We sell garden machines to smallholders, market gardeners and hire shops, and need a walk-behind petrol tiller for turning vegetable plots and breaking up old beds.
It sits in the middle of the price range: cost matters, but the machine must last and be repairable.

1. Volume: 4,000 a year.
2. Engine: the unit we already buy, 212 cm³, 4 kW at 3,600 rpm. Horizontal crankshaft 20 x 53 mm with a 5 mm key and M8 end thread, 106 mm above the feet; four M8 holes on 162 x 80 mm.
3. Work a strip at least 900 mm wide in one pass; overall width at most 1,200 mm.
4. Work soil 150 mm deep, in several passes if need be. Depth adjustable without tools over at least 180 mm, in steps of at most 50 mm. Hold the machine back against 500 N.
5. Two forward speeds between 90 and 150 rpm at the tilling shaft at full throttle, a neutral, and a reverse no faster than 4 km/h.
6. The drive must take 380 Nm at the tilling shaft, and a stone that jams the tools must not break it.
7. The tools turn only while the operator holds a control. Holding it takes at most 40 N, wherever the hand lies on it.
8. Our customers' wheels and implements fit a 23 mm hexagon; the tilling shaft must take them.
9. At least three grip heights between 800 and 1,250 mm above a hard floor, set without tools. Each grip takes 150 N downward.
10. Guard the operator from the tools and thrown soil over at least 550 mm of width, and protect plants beside the strip.
11. At most 75 kg dry. One person wheels it about; whatever carries it then takes 450 N.
12. Use: outdoors, in wet soil and among stones.

## Design

**What 4 kW has to do at the soil**

The tilling shaft should turn at 90 to 150 rpm while the engine turns at 3,600, so I need between 24:1 and 40:1. At 107 rpm, 4 kW is 4,000 / 11.2 = 357 Nm; the brief's 380 Nm is therefore the design torque. To reach 150 mm deep the blades need a radius above 150 mm. I settle on 161 mm, a rotor of 322 mm. If one outer blade catches with the whole torque, its tip sees 380 / 0.161 = 2.4 kN.

I considered driven wheels with a separate rotor behind. That needs a second final drive, and the customers' wheels have to fit the tilling shaft anyway. So the rotors both dig and propel, and a drag bar behind holds the machine back. The engine sits ahead of the gearbox and the handles behind it.

**Getting down to a shaft in the ground**

The gearbox must stay above the soil while its output runs in it. I place the last upper shaft 226 mm from the tilling shaft, almost straight above it. A single gear pair over that distance, at the 19:9 I want there, needs a large wheel of 307 mm pitch diameter, almost the rotor's own size. A worm could do it, but would turn a good part of 4 kW into heat. A roller chain on 9 and 19 teeth fits a leg that is 48 mm wide between the output bearings and the gears. At 380 Nm it pulls 380 / 0.058 = 6.6 kN; a 60H chain breaks at about 31 kN. The chain is riveted endless, because a connecting link would not pass the gears beside it.

The remaining reduction is 2:1 in the belts (datum diameters 75 and 150 mm), 17/45 or 20/42 teeth in the gears, and 18/54 in the final pair. First gear is 2 x 2.65 x 3 x 2.11 = 33.5:1, or 107 rpm; second is 26.6:1, or 135 rpm. For reverse, the low pinion meets a stepped idler of 28 and 15 teeth: 62.6:1, 58 rpm, and 3.5 km/h at the blade tips.

One gear cluster slides on a hexagonal input shaft. A rod, fork and sprung ball place it in steps of 11.5 mm: second, neutral, first, neutral, reverse. The sliding teeth have ends pointed at 120 degrees, so that they turn each other into line.

**A clutch that lets go**

A centrifugal clutch engages with engine speed, not with the hand, so it fails the hold-to-run need. I use two A-section belts that hang slack until a hand lever pulls a roller against them. The cable pulls through a spring, so belt tension depends less on adjustment: 50 N + 20 N/mm x 6.2 mm = 174 N. I estimate that the belts then carry 4.5 kW before slipping, which limits what a jam puts on the gears in the forward speeds; that they bear it isn't shown, as 6 below explains. The engine plate and the belt bracket have slots, so the engine slides 4 mm back or 10 mm forward to suit the belts.

**Rotors**

Each side has four plates, the inner three 116 mm apart and the outermost 121 mm further out, with four blades each: 32 in all, half bent left and half right. Neighbouring plates are turned against each other, so their blades strike in turn. The blades are 4 mm 42CrMo4, hardened, and bolted on so that they can be replaced. The plates are welded to S355 hexagon tubes with a 4 mm wall, which slide on the 23 mm hexagon. The tube bites after about 2 degrees, before its 8 mm pin touches its larger hole, so the pin only stops the tube from sliding off. Dished discs of 216 mm close the ends and push neighbouring plants aside.

**Case, frame and handles**

The case is two A380 die castings with 4 mm walls and 1.5 degrees of draft, joined by twelve M6 screws. At this volume casting gives the leg, bearing bosses and oil room in one piece; only the joint, the seats, the pads under the column and the holes are machined. Two dowels locate the halves. One fits a hole and the other a slot, so scatter in their spacing cannot stop the case from closing. Shafts are 42CrMo4 and gears 16MnCr5, case-hardened, all running in oil.

Two 4 mm rails are bolted through the case with M10 bolts and carry the engine plate. Most frame parts are laser-cut, bent where needed, welded and powder-coated. Fenders, belt cover and column shells are pressed sheet. The hood, clutch lever and wheel are moulded.

The drag bar is 38 x 8 mm S355 with holes at 37 mm. At its lowest setting 500 N acts 354 mm below the socket: 177 Nm / 1,900 mm³ = 93 MPa. The handle turns on two toothed discs with 24 teeth, giving steps of 15 degrees, clamped by a hand lever. The handlebar is 22 x 2 mm S355 tube; 150 N x 0.54 m / 577 mm³ = 140 MPa.

A front wheel on a swinging fork is pinned up for deep work. Pinned down, it stays 18 mm above the blade tips, so it carries only once the machine is tipped forward.

Engine, belts, chain, bearings, seals, cables, switch, throttle and fasteners are bought.

**Putting it together**

The right case half takes its shafts with their right bearings, then the gears, both sprockets with their chain, and the fork. The left bearings are pressed on with an anvil under each shaft's right end. For the three upper shafts it enters through ports, later shut by end caps, so no pressing force crosses the balls. The left half closes the box and the shaft seals go in from outside. Frame, hitch, fenders, column and engine follow, then the belt drive and cover, handlebar and controls, wheel, drag bar and rotors.

**Checking against the brief**

The model below still lacks the changes named under 5, 6 and 7; without them it can't be released.

1. Volume: the processes suit 4,000 a year; not costed. Repair is met for the main wearing parts: the blades are bolted on, the belts lie under a cover with two screws, and the input and output seals are drawn from outside.
2. Engine: met; shaft and feet as given.
3. Width: overall width is met, at 1,071 mm over the discs. The working strip isn't shown yet: the blades span 1,025 mm, but leave about 121 mm under the gearbox that is not cut directly and needs an overlapping pass. That makes about 903 mm in one pass, counting ribs of 9 to 17 mm that the blades leave between neighbouring plates and that should crumble. With all plates 116 mm apart it would be 893 mm, 7 mm too little, so each outermost plate and the pin outside it sit 5 mm further out, with a rib of 14 mm beside the plate; that the ribs crumble is to be tested. Without them the strip is about 821 mm, and the blade tips would have to reach further sideways.
4. Depth: 150 mm is to be tested. The axle is then only 11 mm above the surface and the case's foot, 88 mm in radius, runs in the strip that the blades don't cut directly. Adjustment is met: seven settings over 222 mm, in steps of 37 mm. Holding 500 N is met in the bar, at 93 MPa against a yield of 355 MPa; the hitch welds are to be tested.
5. Speeds: met on the blades, at 107 and 135 rpm, neutral, and 3.5 km/h in reverse, but not on large wheels. Customers' wheels of more than about 370 mm diameter would back up faster than 4 km/h, so reverse must be geared down for the largest they use, still to be asked.
6. Torque and jams: missed in reverse, and in every gear for a blow on an outermost blade; otherwise to be tested. I estimate nearly 1,500 MPa of tooth contact stress at 380 Nm against a limit of 1,500, so there is little reserve. In first gear the belts slip near 400 Nm, slightly above the design torque. In reverse they slip only near 750 Nm, so a jam there could damage the final gears. A torque limiter between the reverse gears and the tilling shaft must hold 380 Nm at its weakest, and the final gears, rotor tube and output shaft must bear the torque at which it lets go at its strongest; it will need room in the case. A 2.4 kN blow on an outermost blade brings the rotor tube to about 330 MPa, near yield, and the output shaft's 23 mm hexagon to about 700 MPa, with more at its pin hole. The tube needs a thicker wall and the shaft a stronger steel, with the pin hole near the shaft's end, where it bends least; all three are to be worked out.
7. Hold-to-run: releasing the lever slackens the belts; the run-down time is to be tested. The force is missed. The spring's 174 N on a 29 mm arm takes 32 N at the lever's tip, 158 mm out, but about 45 N at 113 mm. A softer spring would carry less power, so the lever's pivot must sit further from the grip, where the hand lies at least 174 x 29 / 40 = 126 mm from the pivot, plus a margin for the cable's setting, as each millimetre too tight adds 20 N at the spring. The lever has no catch against an accidental squeeze, and reverse has no gate; both must be added, the catch with a release of its own.
8. Hexagon: met, 23 mm.
9. Grips: met, with tube ends at about 895, 1,024 and 1,130 mm. 150 N on each grip is met in the handlebar's tube, at 140 MPa against the same 355 MPa; the joint's welds are to be tested.
10. Guarding: met for width, 640 mm over both fenders, with the frame between them. The outermost blades remain uncovered, as do half of those on the plates next to them; the other half are covered only toward their tips. That stays open: the buyer must be asked whether the fenders have to reach over them. Plant protection is to be tested, and so is how well the fenders stop thrown soil.
11. Mass: about 66 kg by estimate, but without the torque limiter and thicker tubes of 6, so not shown until these are worked out; to be weighed. At 450 N the fork's lock pin sees at most 23 MPa in shear; the plastic wheel, and wheeling by one person, are to be tested.
12. Soil and wet: seals, dust caps and coatings are provided; life is to be tested.

design.py (build123d, millimetres) builds the pieces and their assembly, and ends with product, the parts list, where each made piece names the folder of its shop programs. Its other words: bodies: what moves as one, the first standing still; joins: how the copies of a body hold; joints: a tree, each at 0 in the pose drawn; stops: copies that meet at the end of a range; loops: pins that close a linkage; couples: gears, screws, belts and cables; followers: pushed along until they touch; springs: their two ends; cables: drawn only; order: each copy with the way it comes from, and how far; show: about six seconds of the product at work; along: threaded on before the wire is fixed; pushed: stays until it is moved on; bends: pressed aside as the other moves; digs: goes into the ground; in_place: wound, tied or threaded where it sits; yearly: how many are made in a year; spec: the ratings, loads, sizes and flows of such a product; turn: leaves its place by turning. Part 1 of 3:

FILE: design.py
"""Walk-behind petrol tiller: engine, belt clutch, gearbox with two speeds and reverse, chain, two rotors.

x runs along the rotor to the driver's right, y forward. A place in the side view is (forward, up) from the rotor's axis;
pieces drawn in the side view have their z along the rotor.
"""

import math

from build123d import *


def polar(centre, radius, angle):
    return Vector(centre) + Vector(radius, 0).rotate(Axis.Z, angle)


def heading(a, b):
    return math.degrees(math.atan2((b - a).Y, (b - a).X))


def meet(a, from_a, b, from_b, hand):
    """The place at these distances from a and b, left (1) or right (-1) of the way from a to b."""
    apart = (b - a).length
    return polar(a, from_a, heading(a, b) + hand * math.degrees(math.acos((from_a**2 + apart**2 - from_b**2) / (2 * from_a * apart))))


def mesh(driver, teeth, turn, driven, driven_teeth):
    """The turn of a gear that meshes with the driver; each has a tooth on its own x axis."""
    way = heading(driver, driven)
    return way + 180 + (180 - (turn - way) * teeth) / driven_teeth


def world(x, at=(0, 0)):
    return Vector(x, Vector(at).X, Vector(at).Y + axle_z)


def side(x, at=(0, 0), turn=0, way=1):
    """Stands a piece at a place of the side view, its z to the right (way 1) or left (-1)."""
    return Plane(world(x, at), Vector(0, 1, 0).rotate(Axis.X, turn), (way, 0, 0)).location


def facing(origin, z_dir, x_dir=(1, 0, 0)):
    return Plane(origin, x_dir, z_dir).location


# Rotors
axle_z = 150
rotor_af, rotor_corners, rotor_turn = 23, 25.8, -124.2  # the 23 mm hexagon that wheels and other tools also fit; its corners clear the tube's bends
tube_af, tube_wall, tube_bend = 23.4, 4, 3.2
tube_x, tube_length, extension_x, extension_length = 60, 335, 399, 120
group_x = [106, 222, 338, 459]  # the outermost stands 5 further out, so that the strip reaches 900
plate_size, plate_t, plate_skew, bolt_pitch = 100, 4, 7.5, 70
blade_w, blade_tip_w, blade_t, blade_knee, blade_sweep = 30, 24, 4, 55, 30
blade_run, blade_radius, blade_bend, blade_tip, blade_bevel, blade_land = 51, 60, 60, 20, 20, 0.8
stub_length, stub_hole, stub_x = 80, 31, (345, 447)
rotor_pin_x = [76, *(x + stub_hole for x in stub_x)]
pin_d, pin_hole, tube_hole = 8, 8.5, 9.5  # the hexagon bites after 2 degrees, the pin would only after 4
pin_sizes = {8: (14, 3, 2), 16: (25, 4.5, 4)}  # ISO 2341 B: head, its height, the clip's hole
disc_x, disc_r, disc_t = 515, 108, 2
cap_d, cap_depth, cap_t, cap_hole = 57, 13, 1.5, 28

# Gearbox
# With belt and chain, first gear is 33:1, second 26:1 and reverse 62:1
module, backlash, point_depth, point_angle = 2, 0.16, 2, 120
low_teeth, high_teeth, final_teeth, idler_teeth, idler_shift = (17, 45), (20, 42), (18, 54), (28, 15), 0.3
gear_w, pinion_w, final_w, shift_step = 10, 25.7, 16, 11.5
input_af, shaft_af, output_af, hex_play = 17, 19, 32, 0.1
leg_way, chain_centres = 100.5, 226.3
input_at, chain_at, rod_at = Vector(-76, 302), polar((0, 0), chain_centres, leg_way), Vector(-38, 310)
counter_at = meet(input_at, module * sum(low_teeth) / 2, chain_at, module * sum(final_teeth) / 2, -1)
reverse_at = meet(input_at, module * (low_teeth[0] + idler_teeth[0]) / 2, counter_at, module * ((low_teeth[1] + idler_teeth[1]) / 2 + idler_shift), 1)
input_turn = 143  # drawn with the teeth of all three speeds in line; at other turns their pointed ends bring them into line
counter_turn = mesh(input_at, low_teeth[0], input_turn, counter_at, low_teeth[1])
reverse_turn = mesh(counter_at, low_teeth[1], counter_turn, reverse_at, idler_teeth[1]) + 4 * 360 / idler_teeth[1]
chain_turn = mesh(counter_at, final_teeth[0], counter_turn, chain_at, final_teeth[1])
low_x, final_x, chain_x = 18.5, -27, -3
high_x, neck_x = low_x + 2 * shift_step, low_x - gear_w / 2
gear_hub, hub_d, spacer_size, spacer_lengths = 1.3, 28, (22, 25), (12.8, 24.3)
neck_d, neck_w, spigot_length, spigot_grip, fork_w, fork_pin = 23, 12.3, 5, 0.04, 12, 4
chain_pitch, roller_d, chain_w, plate_h, sprocket_w, sprocket_teeth = 19.05, 11.91, (12.6, 29.5), 18, 11.6, (9, 19)  # chain 60H, ISO 606
sprocket_phase = (leg_way - chain_turn) % (360 / sprocket_teeth[0]), leg_way + 180 - rotor_turn - 360
bearings = {6202: (15, 21.4, 35, 11), 6203: (17, 24.4, 40, 12), 6206: (30, 40.3, 62, 16)}  # bore, inner ring, outside, width
seat_fit, journal_grip = {-1: 0.01, 1: -0.02}, 0.01  # the rings slide in the left case (H7), and are tight in the right (N7) and on the shafts (k5)
end_float = 0.3  # the left seats are deeper, so that closing the case doesn't load the bearings
input_seal, output_seal, rod_seal = (15, 26, 7), (30, 42, 7), (12, 22, 5)  # DIN 3760
seal_bore = 12  # runs on from the bearing right through the hub, so that the seal is pressed in and drawn from outside
end_cap_d, end_cap_h, end_cap_t = 30, 4, 1.5  # a cap shuts the port behind each upper shaft in the right case, where the press's anvil enters
wall, draft, gasket_t, case_stock = 4, 1.5, 0.5, 0.5
room_x, lobe_x, leg_x, output_x, boss_x, mount_x, lug_h, screw_out = 48, 37, 20, 25, 64, 65, 12, 6.5
hub_x, input_boss = output_x + bearings[6206][3] + seal_bore, room_x + bearings[6202][3] + seal_bore
pad_x, pad_w, nut_seat, nut_pocket = 48, 22, 9.5, 13.3
chamber = [(chain_at, 36), (rod_at, 21), (input_at, 32), (counter_at, 55)]
lobe = [(chain_at, 63), (reverse_at, 30)]  # round the final gear; narrower than the chamber, so that the blades pass 20 from it
leg = [(Vector(), 74), (chain_at, 60)]
rooms = [(chamber, room_x), (lobe, lobe_x), (leg, leg_x)]


def beside(a, b, share, hand):
    """A screw's place by the wall that runs from one circle to another, this share of the way, on its left (1) or right (-1)."""
    (a, ra), (b, rb) = a, b
    return polar(a + (b - a) * share, ra + (rb - ra) * share + screw_out, heading(a, b) + hand * math.degrees(math.acos((ra - rb) / (b - a).length)))


case_screws = [*(beside(*leg, share, hand) for share in (0, 0.37, 0.74) for hand in (-1, 1)), beside(*chamber[1:3], 0.35, -1), beside(*chamber[2:], 0.45, -1),
               *(polar(at, r + screw_out, way) for (at, r), way in ((leg[0], leg_way - 150), (leg[0], leg_way + 150), (lobe[0], 50), (chamber[3], 165)))]
dowels = [beside(*leg, 0.18, -1), polar(counter_at, chamber[3][1] + screw_out, 190)]
# The dowel by the gears locates the left case; the far one lies in a slot that points at it, and only keeps the case from turning
dowel_slot, dowel_slot_place = (7, 6.04), Location(dowels[0], heading(*dowels))
mounts, mount_hole = [Vector(-156, 208), Vector(30, 228)], 10.5
filler_at, filler_x = Vector(-112, 282), 65
plugs = {-1: (polar((0, 0), 60, leg_way + 180), 32), 1: (Vector(5, 216), 46)}  # the drain, and the level at which the low and high gears dip
filler_ring, drain_ring = (16.2, 20, 1.5), (8.2, 12, 1)  # DIN 7603 A
rod_d, rod_ends, notch_x, notch_w, guide_x = 12, (-101, 86.7), -90, 12.3, {-1: 60, 1: 114}
# 0.3 past the outer detents the rod's end meets the floor of its bore, or the stop pin meets the left wall
stop_pin_x, vent_x, vent_depth = 2 * shift_step + 0.3 + fork_pin / 2 - room_x, 20, 1
detent_x, detent_way, detent_out, detent_depth, ball_d, detent_spring = 58, -65, 30, 1.2, 6, 12
reverse_pin_d, reverse_pin_end, reverse_bush, reverse_recess = 14, 72, (15, 17, 12), (20, 3)  # bushes ISO 3547
reverse_length, oil_hole = high_x + gear_w / 2 + gear_hub - neck_x, (3, 18.5)

# Engine and belt, hidden by the cover
crank_at, crank_height, engine_face, crank_d, crank_end = Vector(165, 295), 106, -92, 20, -145  # 20 x 53 shaft, key 5, M8
engine_feet = [(x, crank_at.X + y) for x in (-40, 40) for y in (-81, 81)]  # 162 x 80, M8
engine_bosses = [crank_at + (y, 32.5) for y in (-32.5, 32.5)]  # M8 on a circle of 92
engine_slide = (-4, 10)  # the engine is set back or forward in slots to suit the belts' length and wear
deck = crank_at.Y - crank_height
belt_x, belt_w, belt_h, groove_angle, groove_depth = -134, 13, 8, 36, 12  # A section; one angle for the 34 and 38 of ISO 4183
grooves_z, rim_z = (-15, 0), (-24, 9)  # two belts, on datum diameters of 75 and 150
pulley_d, pulley_hub_x, pulley_end, pulley_seat, key_size, key_depth = (82, 157), (-97, -103), -146, 14, (5, 25), 2.3
key_x, pulley_recess = -117, 26
# The idler's swing takes up 13 mm of belt. The clutch lever pulls 6 mm more cable than that needs, which stretches the cable's spring to 175 N:
# 110 N in the slack runs, with which the belts carry 4.5 kW.
idler_at, idler_x, idler_arm, idler_rest, idler_swing, idler_roller = Vector(33, 257), -110, 34, -12, 26, (60, 33)
cable_way, guide_at, guide_d, guide_end, wire_slit = 125, Vector(118, 353), 8, -158, 2.5
roller_at, idler_eye = polar(idler_at, idler_arm, idler_rest), polar(idler_at, 30, cable_way - 90 - idler_swing / 2)
cable_stop = polar(idler_eye, 82, cable_way)
# The idler's bolt clamps a sleeve to the rail; the arm turns on it in two flanged liners, with 1 of end float
idler_sleeve, idler_bush, idler_liner, liner_flange = (10.5, 16, 45), (18, 22, 42), (16.1, 18.06, 12), (24, 1)
spring_y, spring_length, spring_d, spring_wire, roller_neck, roller_length = 82, 48, 12, 1.2, 12, 48.5
cover_x, cover_depth, cover_t, cover_front, cover_rear = -115, 55, 1, 222, -184
cover_outline = [(cover_front, 238), (cover_front, 343), (-101, 402), (cover_rear, 367), (cover_rear, 262), (-138, 220), (83, 216)]
cover_screws = [world(-126, (cover_front, 267)), world(-126, (cover_rear, 345))]
bracket_t, clinch_hole, slot_washer = 4, 8.75, (8.4, 16, 1.6)
guard_x, guard_t, guard_spacer, hub_hole = -121, 1.5, (9, 14, 48), 38

# Frame, hitch and drag bar
frame_t = 4
rail_x = mount_x + frame_t
rear_y, rear_screw, gusset_y = -190, Vector(-158, 260), 90
hitch_t, hitch_z, hitch_y, hitch_pin_d = 5, (186, 266), -220, 16
limit_x, limit_w, limit_t, sleeve_d = 34, 96, 8, 28
arm_z, arm_h, arm_t, socket_t, socket_length, socket_hole, socket_end = 240, 40, 10, 5, 74, 34, 20
bar_y, bar_w, bar_t, bar_pitch, bar_holes = -371, 38, 8, 37, range(-5, 3)
arm_y = hitch_y - sleeve_d / 2 - limit_t
arm_length, sleeve_length = arm_y - bar_y - bar_w / 2 - 0.5, hitch_z[1] - hitch_z[0] - 2 * hitch_t - 0.5
# The wheel's fork is pinned as drawn, up for work, or down to wheel the machine, which is then tipped on to it
beam_size, beam_wall, beam_y = 40, 3, (120, 345)
fork_at, wheel_at = Vector(288, deck - frame_t - beam_size / 2), Vector(445, 38)
fork_x, fork_swing, fork_hole, lock_r, tie_d, tie_x = 20.8, 40, 10.2, 40, 12, 28
tie_at = fork_at - (0, (beam_size + tie_d) / 2 / math.cos(math.radians(fork_swing)))
wheel_d, rim_d, wheel_w, wheel_ribs = 220, 204, 36, 8

# Fenders: an arch over the rotor that runs out in a hollow curve
fender_t, fender_x, fender_y, fender_hole, stay_t = 1.2, (71, 320), (-300, 95), 7, 3
crest, arch_r, hollow_r, arch_end = Vector(-10, 202), 260, 320, 26
arch_at = crest - (0, arch_r)
hollow_at = polar(arch_at, arch_r + hollow_r, 90 + arch_end)
bead_x, stay_x, lug_x = (190, 240, 290), (86, 215, 265), 86
tie_lug_x, wide_washer = mount_x - (lug_x - rail_x), (6.4, 18, 1.6)
lug_places = [Location(polar(arch_at, arch_r, 90 + a), a) for a in (12, -8)]
stay_place = Location(polar(hollow_at, hollow_r, -90 + 16), 16)

# Column, handlebar and levers
foot = Location(Vector(-178, 292), 35)
foot_size, foot_rows, foot_x = (125, 96), (16, 108), 36
foot_screws = [(along, hand * foot_x) for hand in (-1, 1) for along in foot_rows]
pivot_at, column_way, column_d, column_wall, column_ends, shell_t = Vector(-388, 541), -25, 38, 2.5, (36, 320), 2
shell_x = column_d / 2 + shell_t
# Two toothed discs set the handle's height in steps of 15 degrees
rosette_d, rosette_teeth, tooth_h, cheek_x, clamp_d, head_x = 60, 24, 2.5, 28, 22, (-24.5, 19.3)
plug_end, stop_along, stop_size, handle_drop = column_ends[0] + 16, 50, (72, 24, 5), 48
plug_hollow = [(11, plug_end), (11, 35), (5, 31), (0, 31)]
handle_d, handle_wall, handle_radius = 22, 2, 45
handle_half = [world(56, (-450, 552)), world(197, (-622, 742)), world(243, (-842, 874))]
handle_path = [Vector(-p.X, p.Y, p.Z) for p in handle_half[::-1]] + handle_half
handle_at = Vector(handle_half[0].Y, handle_half[0].Z - axle_z)
grip_length, grip_end, grip_bore, grip_r = 118, 4, handle_d / 2 - 0.6, 14.8
brace_d, brace_wall, brace_radius = 16, 1.5, 40
brace_half = [world(104, (-682, 792)), handle_half[1] + (handle_half[2] - handle_half[1]) * 0.16]
brace_path = [Vector(-p.X, p.Y, p.Z) for p in brace_half[::-1]] + [world(0, (-653, 761))] + brace_half
clutch_at, clutch_eye, clutch_stop, clutch_w, clutch_t, clutch_swing = Vector(-46, -25), Vector(-50, -57), -88, 11.8, 2, 36
shelf_z, lever_pivot, lever_d, lever_radius = 373, (-75, -155), 12, 24
lever_path = [world(notch_x, p) for p in (rod_at + (0, 0.5), (rod_at.X, shelf_z + 10), (-195, shelf_z + 10), (-446, 470))]
lever_sleeve, lever_bush_size = (8.5, 13, 21), (13.2, 18, 20)
shelf_screws = [Vector(y, shelf_z + 20) for y in (-153, -133)]
lead_clip_at, lead_clip_hole, lead_eye = Vector(-156, 408), 6.2, 4
hood_place = side(0, handle_at, -10) * Pos(0, handle_d / 2 - 5) * Rot(-90, 0, 0)
hood_floor, hood_x = 5, 27


def grip_place(hand):
    """On a handle tube at the grip's flange: x toward the grip's end, y up."""
    bend, end = (Vector(hand * p.X, p.Y, p.Z) for p in handle_half[1:])
    along = (end - bend).normalized()
    return facing(end - along * (grip_length - grip_end), along.cross(Vector(0, 0, 1)), along)


# Outlines and forms that several pieces share
def rounded(corners, radius=0):
    """A polygon with round corners; a corner may give its own radius as a third number."""
    with BuildSketch() as outline:
        Polygon(*[tuple(c)[:2] for c in corners], align=None)
        for c in corners:
            if r := c[2] if isinstance(c, tuple) and len(c) > 2 else radius:
                fillet(outline.vertices().sort_by_distance(tuple(c)[:2])[0], r)
    return outline.sketch


def wrap(circles, grow=0):
    """The outline of a string laid anticlockwise round circles (centre, radius); a negative radius makes a hollow."""
    rings = [(Vector(c), r + grow) for c, r in circles]
    pairs = list(zip(rings, rings[1:] + rings[:1]))
    ways = [heading(a, b) - math.degrees(math.acos((ra - rb) / (b - a).length)) for (a, ra), (b, rb) in pairs]
    with BuildSketch() as outline:
        with BuildLine():
            for ((a, ra), (b, rb)), way, onward in zip(pairs, ways, ways[1:] + ways[:1]):
                Line(polar(a, ra, way), polar(b, rb, way))
                arc = (onward - way) % 360 - 360 * (rb < 0)
                ThreePointArc(*(polar(b, rb, way + arc * f) for f in (0, 0.5, 1)))
        make_face()
    return outline.sketch


def drill(places, d, plane=Plane.XY):
    """Holes right through the piece that is being built."""
    with BuildSketch(plane) as holes:
        with Locations(*places):
            Circle(d / 2)
    extrude(holes.sketch, 400, both=True, mode=Mode.SUBTRACT)


def post(at, d, z0, z1, taper=0, mode=Mode.ADD):
    """A boss or bore along z on the piece that is being built, d across at z0."""
    with BuildSketch(Plane.XY.offset(z0)) as base:
        with Locations(at):
            Circle(d / 2)
    extrude(base.sketch, z1 - z0, taper=taper, mode=mode)


def plate(outline, thickness, *holes):
    """Flat sheet on z = 0; holes are (diameter, place, place, ...)."""
    with BuildPart() as piece:
        extrude(outline, thickness, dir=(0, 0, 1))
        for d, *places in holes:
            drill(places, d)
    return piece.part


def turned(*corners):
    """A round piece about z from the corners (radius, z) of its half section."""
    with BuildPart() as piece:
        with BuildSketch(Plane.XZ):
            add(rounded(corners))
        revolve(axis=Axis.Z)
    return piece.part


def ring(bore, d, length):
    return turned((bore / 2, 0), (d / 2, 0), (d / 2, length), (bore / 2, length))


def hexagon(af, turn=0):
    with BuildSketch() as outline:
        RegularPolygon(af / 2, 6, major_radius=False, rotation=turn)
    return outline.sketch


def bent_rod(path, d, radius, wall=0):
    with BuildPart() as piece:
        with BuildLine() as line:
            FilletPolyline(*path, radius=radius)
        with BuildSketch(Plane(path[0], z_dir=Vector(path[1]) - Vector(path[0]))):
            Circle(d / 2)
            if wall:
                Circle(d / 2 - wall, mode=Mode.SUBTRACT)
        sweep(path=line.wire())
    return piece.part


def folded(path, t, radius):
    """The section of bent sheet whose middle runs along a path with square corners."""
    with BuildSketch() as section:
        with BuildLine():
            FilletPolyline(*path, radius=radius + t / 2)
        trace(line_width=t)
    return section.sketch


def block(x, y, z, radius=0):
    """A box between pairs of coordinates, its edges rounded."""
    with BuildPart() as piece:
        with Locations((sum(x) / 2, sum(y) / 2, sum(z) / 2)):
            Box(*(abs(b - a) for a, b in (x, y, z)))
        if radius:
            fillet(piece.edges(), radius)
    return piece.part


# Rotors
def make_rotor_tube(length=tube_length, pins=(rotor_pin_x[0] - tube_x, rotor_pin_x[1] - tube_x)):
    with BuildPart() as piece:
        with BuildSketch() as section:
            for grow, mode in ((tube_wall, Mode.ADD), (0, Mode.SUBTRACT)):
                add(rounded([polar((0, 0), (tube_af + 2 * grow) / 3**0.5, 60 * k) for k in range(6)], tube_bend + grow), mode=mode)
            with Locations(Rot(0, 0, 30) * Pos(tube_af / 2, 0)):
                Rectangle(4 * tube_wall, 0.2, mode=Mode.SUBTRACT)
        extrude(amount=length)
        drill([(0, z) for z in pins], tube_hole, Plane.XZ)
    return piece.part


def make_extension_tube():
    return make_rotor_tube(extension_length, [rotor_pin_x[2] - extension_x])


def make_stub():
    with BuildPart() as piece:
        extrude(hexagon(rotor_af), stub_length)
        post((0, 0), rotor_corners, 0, stub_length, mode=Mode.INTERSECT)
        drill([(0, stub_hole)], pin_hole, Plane.XZ)
    return piece.part


def make_blade_plate():
    # The hexagon sits askew, so that a plate turned over staggers its blades by 45 degrees
    with BuildPart() as piece:
        with BuildSketch():
            RectangleRounded(plate_size, plate_size, 6)
            add(rounded([polar((0, 0), (tube_af + 2 * tube_wall + 0.3) / 3**0.5, 60 * k - plate_skew) for k in range(6)], tube_bend + tube_wall), mode=Mode.SUBTRACT)
            with GridLocations(bolt_pitch, bolt_pitch, 2, 2):
                Circle(10.5 / 2, mode=Mode.SUBTRACT)
        extrude(amount=plate_t)
    return piece.part


def blade_flats(hand, angle=blade_bend):
    """Frames on the blade's middle plane, x outward: at the knee, where the bend starts, and so many degrees round the bend."""
    knee = Location((blade_knee, -bolt_pitch / 2), blade_sweep)
    start, lift = knee * Pos(blade_run, 0), hand * (blade_radius + blade_t / 2)
    return knee, start, start * Pos(0, 0, lift) * Rot(0, -hand * angle, 0) * Pos(0, 0, -lift)


def blade_blank(hand):
    """A blade as stamped and bent, before its edge is ground."""
    knee, start, tip = blade_flats(hand)
    half, y, back = blade_w / 2, -bolt_pitch / 2, blade_tip_w - blade_w / 2
    shift = half * math.tan(math.radians(blade_sweep / 2))
    with BuildPart() as piece:
        with BuildSketch():
            add(rounded([(-plate_size / 2, y - half, 8), (blade_knee + shift, y - half, 50), (start * Pos(0, -half)).position, (start * Pos(0, back)).position,
                         (blade_knee - shift, y + half, 50), (-plate_size / 2, y + half, 8)]))
        extrude(amount=blade_t / 2, both=True)
        with BuildSketch(Plane(start * Pos(0, (back - half) / 2) * Rot(0, 90, 0))):
            Rectangle(blade_t, blade_tip_w)
        revolve(axis=Axis((start * Pos(0, 0, hand * (blade_radius + blade_t / 2))).position, Plane(start).y_dir * -hand), revolution_arc=blade_bend)
        add(tip * block((0, blade_tip), (-half, back), (-blade_t / 2, blade_t / 2)))
        drill([(x, y) for x in (-bolt_pitch / 2, bolt_pitch / 2)], 10.5)
    return piece.part


def blade_edges(hand):
    """The leading edge is ground on its outer side from the knee to the tip: where each stroke starts, and its length."""
    edge = Pos(0, -blade_w / 2, hand * (blade_t / 2 - blade_land))
    bend = [(blade_flats(hand, angle)[2] * edge * Pos(-30, 0), 60) for angle in range(12, blade_bend + 1, 12)]
    return [(blade_flats(hand)[0] * edge * Pos(-15, 0), blade_run + 45), *bend]


def make_right_blade(hand=1):
    half, slope = blade_w / 2, -hand * math.tan(math.radians(blade_bevel))
    with BuildPart() as piece:
        add(blade_blank(hand))
        for start, length in blade_edges(hand):
            with BuildSketch(Plane(start * Plane.YZ.location)):
                add(rounded([(-4, -4 * slope), (half, half * slope), (-4, half * slope)]))
            extrude(amount=length, dir=Plane(start).x_dir, mode=Mode.SUBTRACT)
    return piece.part


def make_left_blade():
    return make_right_blade(-1)


def disc_form(inset=0):
    """What lies under the disc's outer face, or under its inner face."""
    with BuildPart() as form:
        with BuildSketch(Plane.XZ):
            add(rounded([(-10, -20), (130, -20), (130, -8), (80, 14, 150), (46, 21, 10), (32, 14, 8), (-10, 14)]))
            if inset:
                offset(amount=-inset, kind=Kind.INTERSECTION)
            split(bisect_by=Plane.YZ)
        revolve(axis=Axis.Z)
    return form.part


def make_side_disc():
    with BuildPart() as piece:
        add(disc_form())
        add(disc_form(disc_t), mode=Mode.SUBTRACT)
        post((0, 0), 2 * disc_r, -10, 30, mode=Mode.INTERSECT)
    return piece.part


def cap_form(inset=0):
    """What lies inside the dust cap's outer face, or inside its inner face."""
    r, low = cap_d / 2 - inset, -cap_depth - 5
    return turned((0, low), (r, low), (r, -inset, 4.5 - inset), (0, -inset))

def make_dust_cap():
    # Turns with the tube round the case's hub, and keeps soil and twine from the seal
    with BuildPart() as piece:
        add(cap_form())
        add(cap_form(cap_t), mode=Mode.SUBTRACT)
        split(bisect_by=Plane.XY.offset(-cap_depth))
        drill([(0, 0)], cap_hole)
    return piece.part


# Gear case
def bearing_seats(hand):
    """Each bearing of a case half: place, bearing, how far out it starts, and the seal beyond it."""
    return [(input_at, 6202, room_x, input_seal if hand < 0 else None), (counter_at, 6203, room_x, None), (chain_at, 6203, room_x, None),
            (Vector(), 6206, output_x, output_seal)]


def case_flange():
    with BuildSketch() as outline:
        add([wrap(circles, 4) for circles, _ in rooms])
        with Locations(*case_screws, *dowels):
            Circle(7.5)
    return outline.sketch

def dish(circles, grow, z0, z1, radius):
    with BuildPart() as form:
        extrude(wrap(circles, grow).moved(Pos(0, 0, z0)), z1 - z0, dir=(0, 0, 1), taper=draft)
        fillet(form.edges().group_by(Axis.Z)[-1], radius)
    return form.part


def pad_outline(along, width, deepest, nearest, radius=0.6):
    """A rectangle between two depths under the column's foot."""
    return foot * rounded([(along + hand * width / 2, -depth) for hand, depth in ((-1, deepest), (1, deepest), (1, nearest), (-1, nearest))], radius)


detent_axis = Location(rod_at + (0, 0, detent_x), detent_way) * Rot(0, 90, 0)


def detent_core():
    return detent_axis * turned((0, 10), (2.5, 10), (3.1, detent_out), (0, detent_out))


def case_casting(hand):
    """A case half as it leaves the die, drawn as a right half."""
    base = gasket_t / 2 - case_stock
    with BuildPart() as piece:
        for circles, depth in rooms:
            extrude(wrap(circles, 4).moved(Pos(0, 0, base)), 6, taper=draft)
            add(dish(circles, 0, base, depth + wall, 6.5))
        add(turned((0, 10), (66, 10), (66, leg_x + wall - 0.5), (37, output_x + wall, 4), (36, 45, 3), (26, 45.5, 1), (25.5, hub_x, 2), (0, hub_x)))
        for at in case_screws + dowels:
            post(at, 15, base, lug_h, draft)
        for at, (centre, _) in zip(mounts, (chamber[3], chamber[0])):
            post(at, 23, base, mount_x, 1)
            extrude(wrap([(at, 8.5), (polar(at, 14, heading(at, centre)), 8.5)]).moved(Pos(0, 0, base)), lobe_x, taper=1)
        for at, bearing, x, seal in bearing_seats(hand)[:3]:
            post(at, bearings[bearing][2] + 9, 40, boss_x, draft)
            if seal:
                post(at, seal[1] + 8, 60, input_boss, draft)
        post(rod_at, 22, 40, guide_x[hand], 1)
        plug_at, plug_x = plugs[hand]
        post(plug_at, 17, plug_x - 16, plug_x, draft)
        for along in foot_rows:  # pads for the column's foot
            extrude(pad_outline(along, pad_w, 45, frame_t - 1.4, 2).moved(Pos(0, 0, base)), pad_x - base, taper=1)
        if hand > 0:
            post(reverse_at, 26, 40, reverse_pin_end + wall, draft)
            post(filler_at, 24, 40, filler_x, draft)
            extrude(Location(rod_at + (0, 0, 44), detent_way) * rounded([(0, -7.5), (detent_out, -7.5), (detent_out, 7.5), (0, 7.5)], 2), detent_x - 36, taper=1)
        else:
            post(rod_at, 30, 40, room_x + 9, draft)
        # The room inside, and the cored holes
        add([dish(circles, -wall, base, depth, 3) for circles, depth in rooms], mode=Mode.SUBTRACT)
        add(turned((0, 5), (63, 5), (63, leg_x - 0.5), (34, output_x - 0.5), (0, output_x - 0.5)), mode=Mode.SUBTRACT)
        for at, bearing, x, seal in bearing_seats(hand):
            _, _, d, w = bearings[bearing]
            post(at, d - 0.6, x - 1, x + w - case_stock, 1, Mode.SUBTRACT)
            post(at, d + 1.5, x - 1, x + 3, 20, Mode.SUBTRACT)  # leads the bearing in
            post(at, (seal[1] if seal else end_cap_d if hand > 0 else d - 8) - 0.6, x, x + w + (seal_bore - 3 if seal else 1), 1, Mode.SUBTRACT)
        post(plug_at, 6, plug_x - 16, plug_x - 2, 2, Mode.SUBTRACT)
        for at in mounts:
            post(at, 12.6, base, mount_x - 2, 1, Mode.SUBTRACT)
        for at in case_screws + dowels:
            post(at, 4.4, base, lug_h - 2, 2, Mode.SUBTRACT)
        for along in foot_rows:  # each pad is hollow from both sides; the outer pocket takes a nut
            extrude((pad_outline(along, 14.5, 34, 7) - wrap(chamber, 1)).moved(Pos(0, 0, base)), foot_x - 12, taper=1.5, mode=Mode.SUBTRACT)
            extrude((pad_outline(along, nut_pocket, 34, nut_seat) - wrap(chamber)).moved(Pos(0, 0, foot_x - 9)), pad_x - foot_x + 10, taper=-0.6, mode=Mode.SUBTRACT)
        if hand > 0:
            post(rod_at, rod_d - 0.6, room_x - 1, guide_x[hand] - 4.5, 1, Mode.SUBTRACT)
            post(reverse_at, reverse_pin_d - 1, room_x - 1, reverse_pin_end - 2, 1, Mode.SUBTRACT)
            post(filler_at, 13.5, room_x - 1, filler_x - 2, 2, Mode.SUBTRACT)
            add(detent_core(), mode=Mode.SUBTRACT)
        else:
            post(rod_at, rod_seal[1] - 0.6, room_x - 1, room_x + rod_seal[2] - case_stock, 1, Mode.SUBTRACT)
            post(rod_at, rod_d - 1, room_x, guide_x[hand] - 2, 2, Mode.SUBTRACT)
    return piece.part


def make_right_case(hand=1):
    cut = Mode.SUBTRACT
    with BuildPart() as piece:
        add(case_casting(hand))
        split(bisect_by=Plane.XY.offset(gasket_t / 2))
        add(foot * block((0, foot_size[0]), (-frame_t, 5), (-1, pad_x + 1)), mode=cut)
        for at, bearing, x, seal in bearing_seats(hand):
            _, _, d, w = bearings[bearing]
            post(at, d + seat_fit[hand], x - 2, x + w + end_float * (hand < 0), mode=cut)
            if seal:
                drill([at], seal[1])
            elif hand > 0:
                drill([at], end_cap_d)
        drill([plugs[hand][0]], 8)
        drill(case_screws, 6 if hand > 0 else 6.6)
        drill(dowels, 6)
        drill(mounts, mount_hole)
        with Locations(*(foot * Pos(along, -frame_t, foot_x) * Rot(-90, 0, 0) for along in foot_rows)):
            Cylinder(4.5, 20, mode=cut)
        if hand > 0:
            post(rod_at, rod_d, room_x - 2, guide_x[hand] - 4, mode=cut)
            post(reverse_at, reverse_pin_d, room_x - 2, reverse_pin_end, mode=cut)
            drill([filler_at], 16)
            add(detent_axis * turned((0, 0), (3.4, 0), (3.4, 17), (4, 17), (4, 32), (0, 32)), mode=cut)
        else:
            drill([rod_at], rod_d)
            post(rod_at, rod_seal[1], room_x - 2, room_x + rod_seal[2], mode=cut)
            with BuildSketch(dowel_slot_place):
                SlotOverall(*dowel_slot)
            extrude(amount=lug_h, mode=cut)
    return piece.part


def make_left_case():
    return make_right_case(-1).mirror(Plane.XY)


def make_gasket():
    with BuildSketch() as outline:
        add(case_flange())
        with Locations(*mounts):
            Circle(11.5)
        add([wrap(circles, -wall) for circles, _ in rooms], mode=Mode.SUBTRACT)
    return plate(outline.sketch, gasket_t, (6.6, *case_screws, *dowels), (11, *mounts))


# Shafts, gears and chain
def shaft_section(af, shoulder, steps):
    """Half a shaft from the hexagon outward, as (radius, z); steps are (diameter, where it ends, length of its lead-in)."""
    corners, z = [(af * 0.6, shoulder)], shoulder
    for d, end, lead in steps:
        corners += [(d / 2, z), (d / 2, end - lead)]
        z = end
    return [*corners, (d / 2 - 0.5, z)]


def hex_shaft(af, shoulder, left, right):
    with BuildPart() as piece:
        add(turned((0, -left[-1][1]), *((r, -z) for r, z in shaft_section(af, shoulder, left)[::-1]), *shaft_section(af, shoulder, right), (0, right[-1][1])))
        extrude(hexagon(af), 200, both=True, mode=Mode.INTERSECT)
    return piece.part


input_steps = [(15 + journal_grip, -pulley_hub_x[1], 0), (pulley_seat - 0.02, -pulley_end - 1, 0.8)], [(15 + journal_grip, room_x + 11, 0.8)]
counter_steps = [(17 + journal_grip, room_x + 12, 0.8)]
output_steps = [(30 + journal_grip, tube_x - 2, 4), (rotor_corners, 135, 0.8)]  # the seals pass over the hexagon without touching it


def key_seat(shaft_d, depth=3):
    """A DIN 6885 key of 5 x 5 in a shaft along z, on its +y side."""
    with BuildPart() as seat:
        with BuildSketch(Plane.XZ.offset(depth - shaft_d / 2)):
            SlotOverall(key_size[1], key_size[0], rotation=90)
        extrude(amount=-key_size[0])
    return seat.part


def make_input_shaft():
    with BuildPart() as piece:
        add(hex_shaft(input_af, room_x, *input_steps))
        add(Pos(0, 0, key_x) * key_seat(pulley_seat), mode=Mode.SUBTRACT)
        add(Pos(0, 0, pulley_end + 1) * turned((0, 0), (3, 0), (3, 10), (2.5, 10), (2.5, 13), (0, 14.5)), mode=Mode.SUBTRACT)
    return piece.part


def make_gear_shaft():
    return hex_shaft(shaft_af, room_x, counter_steps, counter_steps)


def make_output_shaft():
    with BuildPart() as piece:
        add(hex_shaft(output_af, output_x, output_steps, output_steps))
        for hand in (-1, 1):
            with BuildSketch(Plane.XY.offset(hand * output_steps[0][1])):
                Circle(20)
                add(hexagon(rotor_af), mode=Mode.SUBTRACT)
            extrude(amount=hand * 80, mode=Mode.SUBTRACT)
        drill([(0, hand * rotor_pin_x[0]) for hand in (-1, 1)], pin_hole, Plane.XZ)
    return piece.part


def tip_r(teeth, shift=0):
    return module * (teeth / 2 + 1 + shift)


def gear_outline(teeth, shift):
    """Involute teeth of 20 degrees, one on the x axis."""
    pitch, thickness = module * teeth / 2, module * (math.pi / 2 + 2 * shift * math.tan(math.radians(20))) - backlash
    base, root = pitch * math.cos(math.radians(20)), tip_r(teeth, shift) - 2.25 * module
    involute = lambda r: math.tan(a := math.acos(min(base / r, 1))) - a
    half = lambda r: math.degrees(thickness / (2 * pitch) + involute(pitch) - involute(r))
    radii = [root + module * (0.4 + 1.85 * k / 6) for k in range(7)]
    toe = half(radii[0]) + math.degrees(0.28 * module / root)
    with BuildLine() as tooth:
        for hand in (-1, 1):
            flank = Spline(*(polar((0, 0), r, hand * half(r)) for r in radii))
            TangentArc(flank @ 0, polar((0, 0), root, hand * toe), tangent=-(flank % 0))
        CenterArc((0, 0), radii[-1], -half(radii[-1]), 2 * half(radii[-1]))
        CenterArc((0, 0), root, toe, 360 / teeth - 2 * toe)
    return Face(Wire([edge.rotate(Axis.Z, 360 * k / teeth) for k in range(teeth) for edge in tooth.edges()]))


def point_r(teeth):
    """Where the groove that points the teeth ends."""
    return module * teeth / 2 - 1


def toothed(teeth, width=gear_w, pointed=(), shift=0):
    """A toothed disc. On the upper (1) or lower (-1) face a V-groove along each gap points the teeth, so that they slide into mesh."""
    half = point_depth * math.tan(math.radians(point_angle / 2))
    with BuildPart() as groove:
        with BuildSketch(Plane.YZ):
            Polygon((0, -point_depth), (half, 0), (0, point_depth), (-half, 0), align=None)
        extrude(amount=4 * module)
        with BuildSketch(Plane.YZ):
            Polygon((0, -point_depth), (half, 0), (0, point_depth), align=None)
        revolve(axis=Axis.Z, revolution_arc=180)
    with BuildPart() as piece:
        extrude(gear_outline(teeth, shift), width / 2, both=True)
        for hand in pointed:
            with Locations((0, 0, hand * width / 2)):
                with PolarLocations(point_r(teeth), teeth, 180 / teeth):
                    add(groove.part, mode=Mode.SUBTRACT)
    return piece.part


def gear(teeth, width, hub=None, af=shaft_af, pointed=()):
    with BuildPart() as piece:
        add(toothed(teeth, width, pointed))
        if hub:
            post((0, 0), *hub)
        extrude(hexagon(af + hex_play), 30, both=True, mode=Mode.SUBTRACT)
    return piece.part


high_hub, spigot = (hub_d, -gear_w / 2, gear_w / 2 + gear_hub), (neck_d + spigot_grip, -gear_w / 2, gear_w / 2 + spigot_length - 0.3)


def make_low_gear():
    return gear(low_teeth[1], gear_w, pointed=(-1, 1))


def make_high_gear():
    return gear(high_teeth[1], gear_w, high_hub, pointed=[-1])


def make_final_pinion():
    return gear(final_teeth[0], pinion_w)


def make_final_gear():
    return gear(final_teeth[1], final_w)


def make_low_pinion():
    # A piece of its own, pressed into the sliding gear on a hexagon mandrel, so that a cutter reaches both ends of its teeth
    return gear(low_teeth[0], gear_w, spigot, input_af, (-1, 1))


def make_sliding_gear():
    # The fork runs in the groove of the neck, clear of the teeth
    r, floor, half = hub_d / 2, neck_d / 2, neck_w / 2
    with BuildPart() as piece:
        add(Pos(0, 0, -low_x) * toothed(high_teeth[0], pointed=[-1]))
        add(turned((0, -neck_x), (r, -neck_x), (r, -half), (floor, -half), (floor, half), (r, half), (r, neck_x), (0, neck_x)))
        post((0, 0), neck_d, neck_x - spigot_length, neck_x, mode=Mode.SUBTRACT)
        extrude(hexagon(input_af + hex_play), 30, both=True, mode=Mode.SUBTRACT)
    return piece.part


def make_reverse_idler():
    # The small wheel is always in mesh with the low gear; the low pinion slides into the large one
    with BuildPart() as piece:
        add(Pos(0, 0, low_x - neck_x) * toothed(idler_teeth[1], shift=idler_shift))
        add(Pos(0, 0, high_x - neck_x) * toothed(idler_teeth[0], pointed=[-1]))
        post((0, 0), neck_d, 0, reverse_length)
        drill([(0, 0)], reverse_bush[1])
        post((0, 0), reverse_recess[0], 0, reverse_recess[1], mode=Mode.SUBTRACT)
        drill([(0, oil_hole[1])], oil_hole[0], Plane.XZ)
    return piece.part


pin_head, pin_length = (reverse_recess[0] / 2 - 0.5, reverse_recess[1] - 0.3), reverse_pin_end - neck_x
pin_steps = [(reverse_bush[0] - 0.04, pin_head[1], room_x - neck_x), (reverse_pin_d + 0.04, room_x - neck_x, pin_length - 1)]


def make_reverse_pin():
    steps = [(d / 2, z) for d, *ends in pin_steps for z in ends]
    return turned((0, 0), (pin_head[0], 0), pin_head, *steps, (steps[-1][0] - 0.5, pin_length), (0, pin_length))


def make_short_spacer():
    return ring(*spacer_size, spacer_lengths[0])


def make_long_spacer():
    return ring(*spacer_size, spacer_lengths[1])


def pitch_r(teeth):
    return chain_pitch / 2 / math.sin(math.pi / teeth)


def sprocket_gap(teeth):
    """The seat of a roller on the x axis, and a wider circle further out that the flanks run to."""
    seat = roller_d / 2 + 0.1
    return [((pitch_r(teeth), 0), seat), ((pitch_r(teeth) + 10, 0), seat + 10 * math.sin(math.radians(17 + 150 / teeth)))]


sprocket_tips = [round(pitch_r(teeth) + 4.5, 1) for teeth in sprocket_teeth]
sprocket_hubs = [(hub_d, final_x + final_w / 2 - chain_x, low_x + gear_w / 2 - chain_x), (46, 0.5 - output_x - chain_x, output_x - 0.5 - chain_x)]


def make_drive_sprocket(which=0, af=shaft_af):
    teeth = sprocket_teeth[which]
    with BuildPart() as piece:
        with BuildSketch():
            Circle(sprocket_tips[which])
            for k in range(teeth):
                add(wrap(sprocket_gap(teeth)).moved(Rot(0, 0, sprocket_phase[which] + 360 * k / teeth)), mode=Mode.SUBTRACT)
        extrude(amount=sprocket_w / 2, both=True)
        post((0, 0), *sprocket_hubs[which])
        extrude(hexagon(af + hex_play), 30, both=True, mode=Mode.SUBTRACT)
    return piece.part


def make_output_sprocket():
    return make_drive_sprocket(1, output_af)


def make_chain():
    # 38 links, riveted endless, as a connecting link wouldn't pass between the gears; the side plates are drawn as two bands
    small, large = (pitch_r(teeth) for teeth in sprocket_teeth)
    upper = [polar(chain_at, small, leg_way + k * 360 / sprocket_teeth[0]) for k in range(-2, 3)]
    lower = [polar((0, 0), large, leg_way + 180 + k * 360 / sprocket_teeth[1]) for k in range(-5, 6)]
    runs = [a + (b - a) * k / 12 for a, b in ((upper[-1], lower[0]), (lower[-1], upper[0])) for k in range(1, 12)]
    inner, outer = chain_w
    with BuildPart() as piece:
        with BuildSketch(Plane.XY.offset(inner / 2), Plane.XY.offset(-outer / 2)):
            add(wrap([((0, 0), large), (chain_at, small)], plate_h / 2))
            add(wrap([((0, 0), large), (chain_at, small)], -plate_h / 2), mode=Mode.SUBTRACT)
        extrude(amount=(outer - inner) / 2)
        with Locations(*upper, *lower, *runs):
            Cylinder(roller_d / 2, inner)
    return piece.part


def shift_fork_casting(stock=0):
    gear_at = input_at - rod_at
    with BuildPart() as piece:
        with BuildSketch():
            add(wrap([((0, 0), 11), (gear_at, 20)]))
            with Locations(Location(gear_at, heading(Vector(), gear_at))):
                Circle(neck_d / 2 + 0.5, mode=Mode.SUBTRACT)
                Rectangle(30, 50, align=(Align.MIN, Align.CENTER), mode=Mode.SUBTRACT)
        extrude(amount=fork_w / 2 + stock, both=True)
    return piece.part


def make_shift_fork():
    with BuildPart() as piece:
        add(shift_fork_casting())
        drill([(0, 0)], rod_d)
        drill([(0, 0)], fork_pin, Plane.XZ)
    return piece.part


rod_r = rod_d / 2 - 0.02
detents = [detent_x + k * shift_step for k in range(-2, 3)]


def make_shift_rod():
    grooves = [corner for z in detents for corner in ((rod_r, z - 2.4), (rod_r - detent_depth, z - 1), (rod_r - detent_depth, z + 1), (rod_r, z + 2.4))]
    with BuildPart() as piece:
        add(turned((0, rod_ends[0]), (rod_r - 1, rod_ends[0]), (rod_r, rod_ends[0] + 1), *grooves, (rod_r, rod_ends[1] - 1), (rod_r - 1, rod_ends[1]), (0, rod_ends[1])))
        add(block((-rod_d, rod_d), (0, rod_d), (notch_x - notch_w / 2, notch_x + notch_w / 2)), mode=Mode.SUBTRACT)
        add(block((-rod_d, rod_d), (rod_d / 2 - vent_depth, rod_d), (vent_x, rod_ends[1])), mode=Mode.SUBTRACT)  # lets oil and air out of the blind bore
        drill([(0, 0), (0, stop_pin_x)], fork_pin, Plane.XZ)
    return piece.part


# Belt drive
def groove(d):
    """The corners (radius, z) of a belt groove in a rim of this diameter, about the belt's middle."""
    floor = belt_w / 2 - groove_depth * math.tan(math.radians(groove_angle / 2))
    return [(d / 2, -belt_w / 2), (d / 2 - groove_depth, -floor), (d / 2 - groove_depth, floor), (d / 2, belt_w / 2)]


pulley_hubs = [(32, pulley_end - belt_x, x - belt_x) for x in pulley_hub_x]


def make_engine_pulley(which=0, bore=crank_d):
    # The end washer lies in a recess
    d, (low, high), (hub, z0, z1) = pulley_d[which], rim_z, pulley_hubs[which]
    grooves = [(r, middle + z) for middle in grooves_z for r, z in groove(d)]
    with BuildPart() as piece:
        add(turned((0, z0), (pulley_recess / 2, z0), (pulley_recess / 2, low), (d / 2, low), *grooves, (d / 2, high), (hub / 2, high), (hub / 2, z1), (0, z1)))
        drill([(0, 0)], bore)
        add(block((-key_size[0] / 2, key_size[0] / 2), (0, bore / 2 + key_depth), (-50, 50)), mode=Mode.SUBTRACT)
    return piece.part


def pulley_casting(stock=2):
    """The gearbox pulley's half section as cast: its web stays so."""
    r, (hub, z0, z1) = pulley_d[1] / 2 + stock, pulley_hubs[1]
    face = lambda hand, rim, end: [(r - 0.7, rim + hand * stock), (r - 20.5, rim + hand * stock), (r - 22, hand * 4, 3), (hub / 2 + 2.6, hand * 4, 3),
                                   (hub / 2 + 1.6, end + hand * stock), (0, end + hand * stock)]
    return [*face(-1, rim_z[0], z0)[::-1], (r, 0), *face(1, rim_z[1], z1)]


def make_gearbox_pulley():
    with BuildPart() as piece:
        add(make_engine_pulley(1, pulley_seat))
        add(turned(*pulley_casting()), mode=Mode.INTERSECT)
    return piece.part


def make_belt():
    # Drawn as the roller draws it tight; with the clutch free the lower run sags and the belt slips
    pressed = polar(idler_at, idler_arm, idler_rest + idler_swing)
    path = wrap([(crank_at, pulley_d[0] / 2), (input_at, pulley_d[1] / 2), (pressed, -idler_roller[0] / 2)]).face().outer_wire()
    start, along = path @ 0, path % 0
    floor = belt_w / 2 - belt_h * math.tan(math.radians(groove_angle / 2))
    with BuildPart() as piece:
        with BuildSketch(Plane(start, (0, 0, 1), along)):
            Polygon((-belt_w / 2, 0), (-floor, -belt_h), (floor, -belt_h), (belt_w / 2, 0), align=None)
        sweep(path=path)
    return piece.part


spring_eye = Vector(spring_y, deck + spring_length + 7)


def make_idler_arm():
    outline = wrap([((0, 0), 16), (spring_eye - idler_at, 6), (idler_eye - idler_at, 6.5)])
    return plate(outline, frame_t, (idler_bush[1] + 0.2, (0, 0)), (8.5, roller_at - idler_at), (4, idler_eye - idler_at, spring_eye - idler_at))


def make_idler_bush():
    return ring(*idler_bush)


def make_idler_sleeve():
    return ring(*idler_sleeve)


def cover_form(inset=0):
    """What lies inside the cover's outer face, or inside its inner face."""
    with BuildPart() as form:
        with BuildSketch():
            add(rounded(cover_outline, 20))
            if inset:
                offset(amount=-inset)
        extrude(amount=inset - cover_depth)
        fillet(form.edges().group_by(Axis.Z)[0], 9 - inset)
        with BuildSketch(Plane.YX.offset(cover_depth - inset)):
            with Locations(Location((322, -4), 92), Location((262, -8), 92)):
                RectangleRounded(280 - inset, 26 - inset, 9 - inset / 2)
        extrude(amount=2.5, taper=40)
    return form.part


def make_belt_cover():
    with BuildPart() as piece:
        add(cover_form())
        add(cover_form(cover_t), mode=Mode.SUBTRACT)
        drill(cover_vents, 6)
        for screw in cover_screws:
            with BuildSketch(Plane.YZ.offset(screw.Y)):
                with Locations((screw.Z - axle_z - cover_slot / 2, screw.X - cover_x)):
                    SlotCenterToCenter(cover_slot, 6.6)
            extrude(amount=3, both=True, mode=Mode.SUBTRACT)
    return piece.part


cover_vents, cover_slot = [(140 + 16 * k, 291) for k in range(3)], 22
bracket_z, stop_w, tab_z = (256, 278), 24, (333, 355)
stop_frame = Location(cable_stop, cable_way)
adjuster_frame = stop_frame * Pos(0, 0, idler_x - engine_face)

def engine_slots(places, width, forward=0):
    """Slots in which what stands at these places moves with the engine."""
    with BuildSketch() as slots:
        with Locations(*(Location(polar(at, sum(engine_slide) / 2, forward), forward) for at in places)):
            SlotCenterToCenter(engine_slide[1] - engine_slide[0], width)
    return slots.sketch

def engine_bracket_blank():
    # Holds the cover's front, the belt guide and the end of the clutch cable's sheath, and stays in place when the engine slides
    t, front, screw, (low, high) = bracket_t, cover_front - cover_t, cover_screws[0], bracket_z
    stop = lambda x, hand: (stop_frame * Pos(x, hand * stop_w / 2)).position
    with BuildPart() as piece:
        outline = rounded([stop(-20, 1), stop(-26, 1), (120, 316), (180, 316), (193, 304), (193, low), (205, low), (205, high), (211, high), (216, 320), (216, 340),
                           (134, 340), (126, 362), (108, 362), stop(-20, -1)])
        extrude(outline - engine_slots(engine_bosses, 9), t, dir=(0, 0, -1))
        extrude(Plane.XZ.offset(-low) * folded([(200, -t / 2), (front - t / 2, -t / 2), (front - t / 2, -48)], t, t), high - low, dir=(0, 1, 0))
        extrude(Plane(stop_frame * Plane.XZ.location) * folded([(-24, -t / 2), (t / 2, -t / 2), (t / 2, guard_x - engine_face)], t, t), stop_w / 2, both=True)
        drill([guide_at], guide_d + 0.2)
        with Locations(Pos(screw.Y, screw.Z - axle_z, screw.X - engine_face) * Rot(0, 90, 0)):
            Cylinder(clinch_hole / 2, 12, mode=Mode.SUBTRACT)
        add(adjuster_frame * block((-1, t + 1), (0, stop_w), (-wire_slit / 2, wire_slit / 2)), mode=Mode.SUBTRACT)  # lets a ready-made cable's wire in
    return piece.part


def make_engine_bracket():
    with BuildPart() as piece:
        add(engine_bracket_blank())
        with Locations(adjuster_frame * Rot(0, 90, 0)):
            Cylinder(3, 12, mode=Mode.SUBTRACT)
    return piece.part


def make_belt_guide():
    # Keeps the slack belts from bowing up, so that they lift out of the engine's pulley
    return turned((0, 0), (guide_d / 2, 0), (guide_d / 2, engine_face - guide_end), (0, engine_face - guide_end))


def make_belt_guard():
    # Shuts the cover's open side against fingers; the roller's slot opens only on the roller's plain side
    with BuildLine() as swing:
        CenterArc(idler_at, idler_arm, idler_rest - 3, idler_swing + 12)
    with BuildSketch() as outline:
        add(rounded(cover_outline, 20))
        offset(amount=-cover_t - 1.5)
        SlotArc(swing.edge(), roller_neck + 2, mode=Mode.SUBTRACT)
        for y, (low, high), play in ((cover_front, bracket_z, 0.2), (cover_rear, tab_z, 2)):
            with Locations((y, (low + high) / 2)):
                Rectangle(24, high - low + 2 * play, mode=Mode.SUBTRACT)
        add(engine_slots([crank_at], hub_hole), mode=Mode.SUBTRACT)
    return plate(outline.sketch, guard_t, (hub_hole, input_at), (22, idler_at), (15, rod_at), (10, rear_screw), (guide_d + 0.2, guide_at))


def make_guard_spacer():
    return ring(*guard_spacer)


# Frame, hitch, drag bar and wheel
def make_rail():
    # Its lower edge keeps 20 from the blades, and its tail carries the fender stay; the large hole reaches the level plug
    top, tail = deck - frame_t, [(*tuple((stay_place * Pos(along, 0.5 - fender_t)).position)[:2], 2) for along in (-14, 14)]
    outline = rounded([(-181, 180), *tail, (-150, 182), (40, 182), (108, 149), (270, 160), (270, top, 2), (gusset_y, top, 2), (66, 215), (56, 276), (14, 276), (-6, 248),
                       (-120, 248), (-140, 292), (-181, 272)], 8)
    return plate(outline, frame_t, (mount_hole, *mounts, idler_at), (9, rear_screw), (20, plugs[1][0]))


def make_engine_plate():
    # Cut away where the rails' gussets rise past it
    x, inner, outer, y = rail_x + 6, mount_x - 0.5, rail_x + 0.5, gusset_y + 2
    outline = rounded([(idler_x - 9, 71), (-outer, 71, 2), (-outer, y, 1), (-inner, y, 1), (-inner, 71, 2), (inner, 71, 2), (inner, y, 1), (x, y), (x, 268), (-x, 268),
                       (-x, 112), (idler_x - 9, 96)], 6)
    return plate(outline - engine_slots(engine_feet, 9, 90), frame_t, (4, (idler_x, spring_y)))


def make_fender_lug():
    return plate(rounded([(0, -12), (30, -12), (30, 12), (0, 12)], 2), frame_t, (6.6, (lug_x - rail_x, 0)))


def make_rear_bracket():
    x, y = rail_x + frame_t / 2, rear_y + frame_t / 2
    with BuildPart() as piece:
        extrude(folded([(-x, -140), (-x, y), (x, y), (x, -140)], frame_t, frame_t).moved(Pos(0, 0, hitch_z[0] - 4)), hitch_z[1] - hitch_z[0] + 8, dir=(0, 0, 1))
        drill(mounts[:1], mount_hole, Plane.YZ)
        drill([rear_screw], 9, Plane.YZ)
    return piece.part


def make_hitch():
    y, (low, high), half = rear_y - hitch_t / 2, hitch_z, 52
    path = [(hitch_y - 22, low + hitch_t / 2), (y, low + hitch_t / 2), (y, high - hitch_t / 2), (hitch_y - 22, high - hitch_t / 2)]
    with BuildPart() as piece:
        extrude(Plane.YZ * folded(path, hitch_t, hitch_t), half, both=True)
        extrude(rounded([(-half, hitch_y - 22, 20), (half, hitch_y - 22, 20), (half, 0), (-half, 0)]), 400, dir=(0, 0, 1), mode=Mode.INTERSECT)
        drill([(0, hitch_y)], hitch_pin_d + 0.5)
    return piece.part


def make_hitch_sleeve():
    return ring(hitch_pin_d + 0.5, sleeve_d, sleeve_length)


def strap(length, height, thickness, *holes):
    """A flat bar that starts at the origin and runs along x."""
    return plate(rounded([(0, -height / 2), (length, -height / 2), (length, height / 2), (0, height / 2)]), thickness, *holes)


def make_limit_plate():
    return strap(limit_w, arm_h, limit_t, (10, *((limit_w / 2 + hand * limit_x, 0) for hand in (-1, 1))))


def make_drag_arm():
    return strap(arm_length, arm_h, arm_t)


def make_socket_end():
    return strap(socket_end, arm_h, arm_t)


def make_socket_plate():
    return strap(socket_length, arm_h, socket_t, (pin_hole, (socket_hole, 0)))


def make_drag_bar():
    half = bar_w / 2
    outline = rounded([(half, 95), (-half + 8, 122), (-half, 122), (-half, -232, 90), (-84, -305), (-60, -328), (half, -245, 120)], 2)
    return plate(outline, bar_t, (pin_hole, *[(0, k * bar_pitch) for k in bar_holes]))


def make_wheel_beam():
    with BuildPart() as piece:
        with BuildSketch(Plane.YZ.offset(beam_y[0])):
            RectangleRounded(beam_size, beam_size, 5)
            RectangleRounded(beam_size - 2 * beam_wall, beam_size - 2 * beam_wall, 5 - beam_wall, mode=Mode.SUBTRACT)
        extrude(amount=beam_y[1] - beam_y[0])
        drill([(fork_at.X, 0)], fork_hole)
        drill([(fork_at.X + lock_r, 0)], pin_hole)
    return piece.part


def make_fork_plate():
    locks = [polar((0, 0), lock_r, k * fork_swing) for k in (-1, 0, 1)]
    outline = wrap([((0, 0), 16), (tie_at - fork_at, 15), (wheel_at - fork_at, 16), ((100, -14), 14), (locks[-1], 13)])
    return plate(outline, frame_t, (fork_hole, (0, 0), wheel_at - fork_at), (pin_hole, *locks), (tie_d + 0.2, tie_at - fork_at))


def make_fork_tie():
    return turned((0, -tie_x), (tie_d / 2, -tie_x), (tie_d / 2, tie_x), (0, tie_x))


def tyre_ridge(r):
    """The ridge on the rim that keeps the tyre from creeping off"""
    return [(r, -0.7), (r + 1, 0), (r, 0.7)]


def make_wheel():
    r, half, hub = rim_d / 2, wheel_w / 2, fork_x - 0.5
    face = [(5.35, hub), (8.3, hub), (8.8, 1.6, 1.5), (r - 4, 1.6, 1.5), (r - 3, half), (r - 0.3, half)]
    with BuildPart() as piece:
        add(turned((5.15, 0), *((c[0], -c[1], *c[2:]) for c in face), *tyre_ridge(r), *face[::-1]))
        with BuildSketch(Plane.XY.offset(1)):  # ribs on the far side
            with PolarLocations((r + 6) / 2, wheel_ribs):
                Rectangle(r - 9, 2)
        extrude(amount=half - 3, taper=1)
    return piece.part


def make_tyre():
    r, bore, half = wheel_d / 2, rim_d / 2 - 0.6, wheel_w / 2
    return turned((bore, -half), (r - 2, -half, 3), (r, 0, 60), (r - 2, half, 3), (bore, half), *tyre_ridge(bore)[::-1])


# Fenders
def fender_line(drop, rear=3, front=30):
    """The fender's side view, lowered by drop, from a slope of rear degrees over the arch to one of front degrees."""
    with BuildLine() as line:
        hollow = CenterArc(hollow_at, hollow_r + drop, rear - 90, arch_end - rear)
        CenterArc(arch_at, arch_r - drop, 90 + arch_end, -arch_end - front)
        PolarLine(hollow @ 0, 70, 180 + rear)
    return line.wire()


def under_fender(drop):
    line = fender_line(drop)
    rear, front = line.vertices().sort_by(Axis.X)[0], line.vertices().sort_by(Axis.X)[-1]
    with BuildPart() as form:
        with BuildSketch(Plane.YZ):
            with BuildLine():
                add(line)
                Polyline(tuple(rear), (rear.X, 100), (front.X, 100), tuple(front))
            make_face()
        extrude(amount=fender_x[1] + 20)
    return form.part
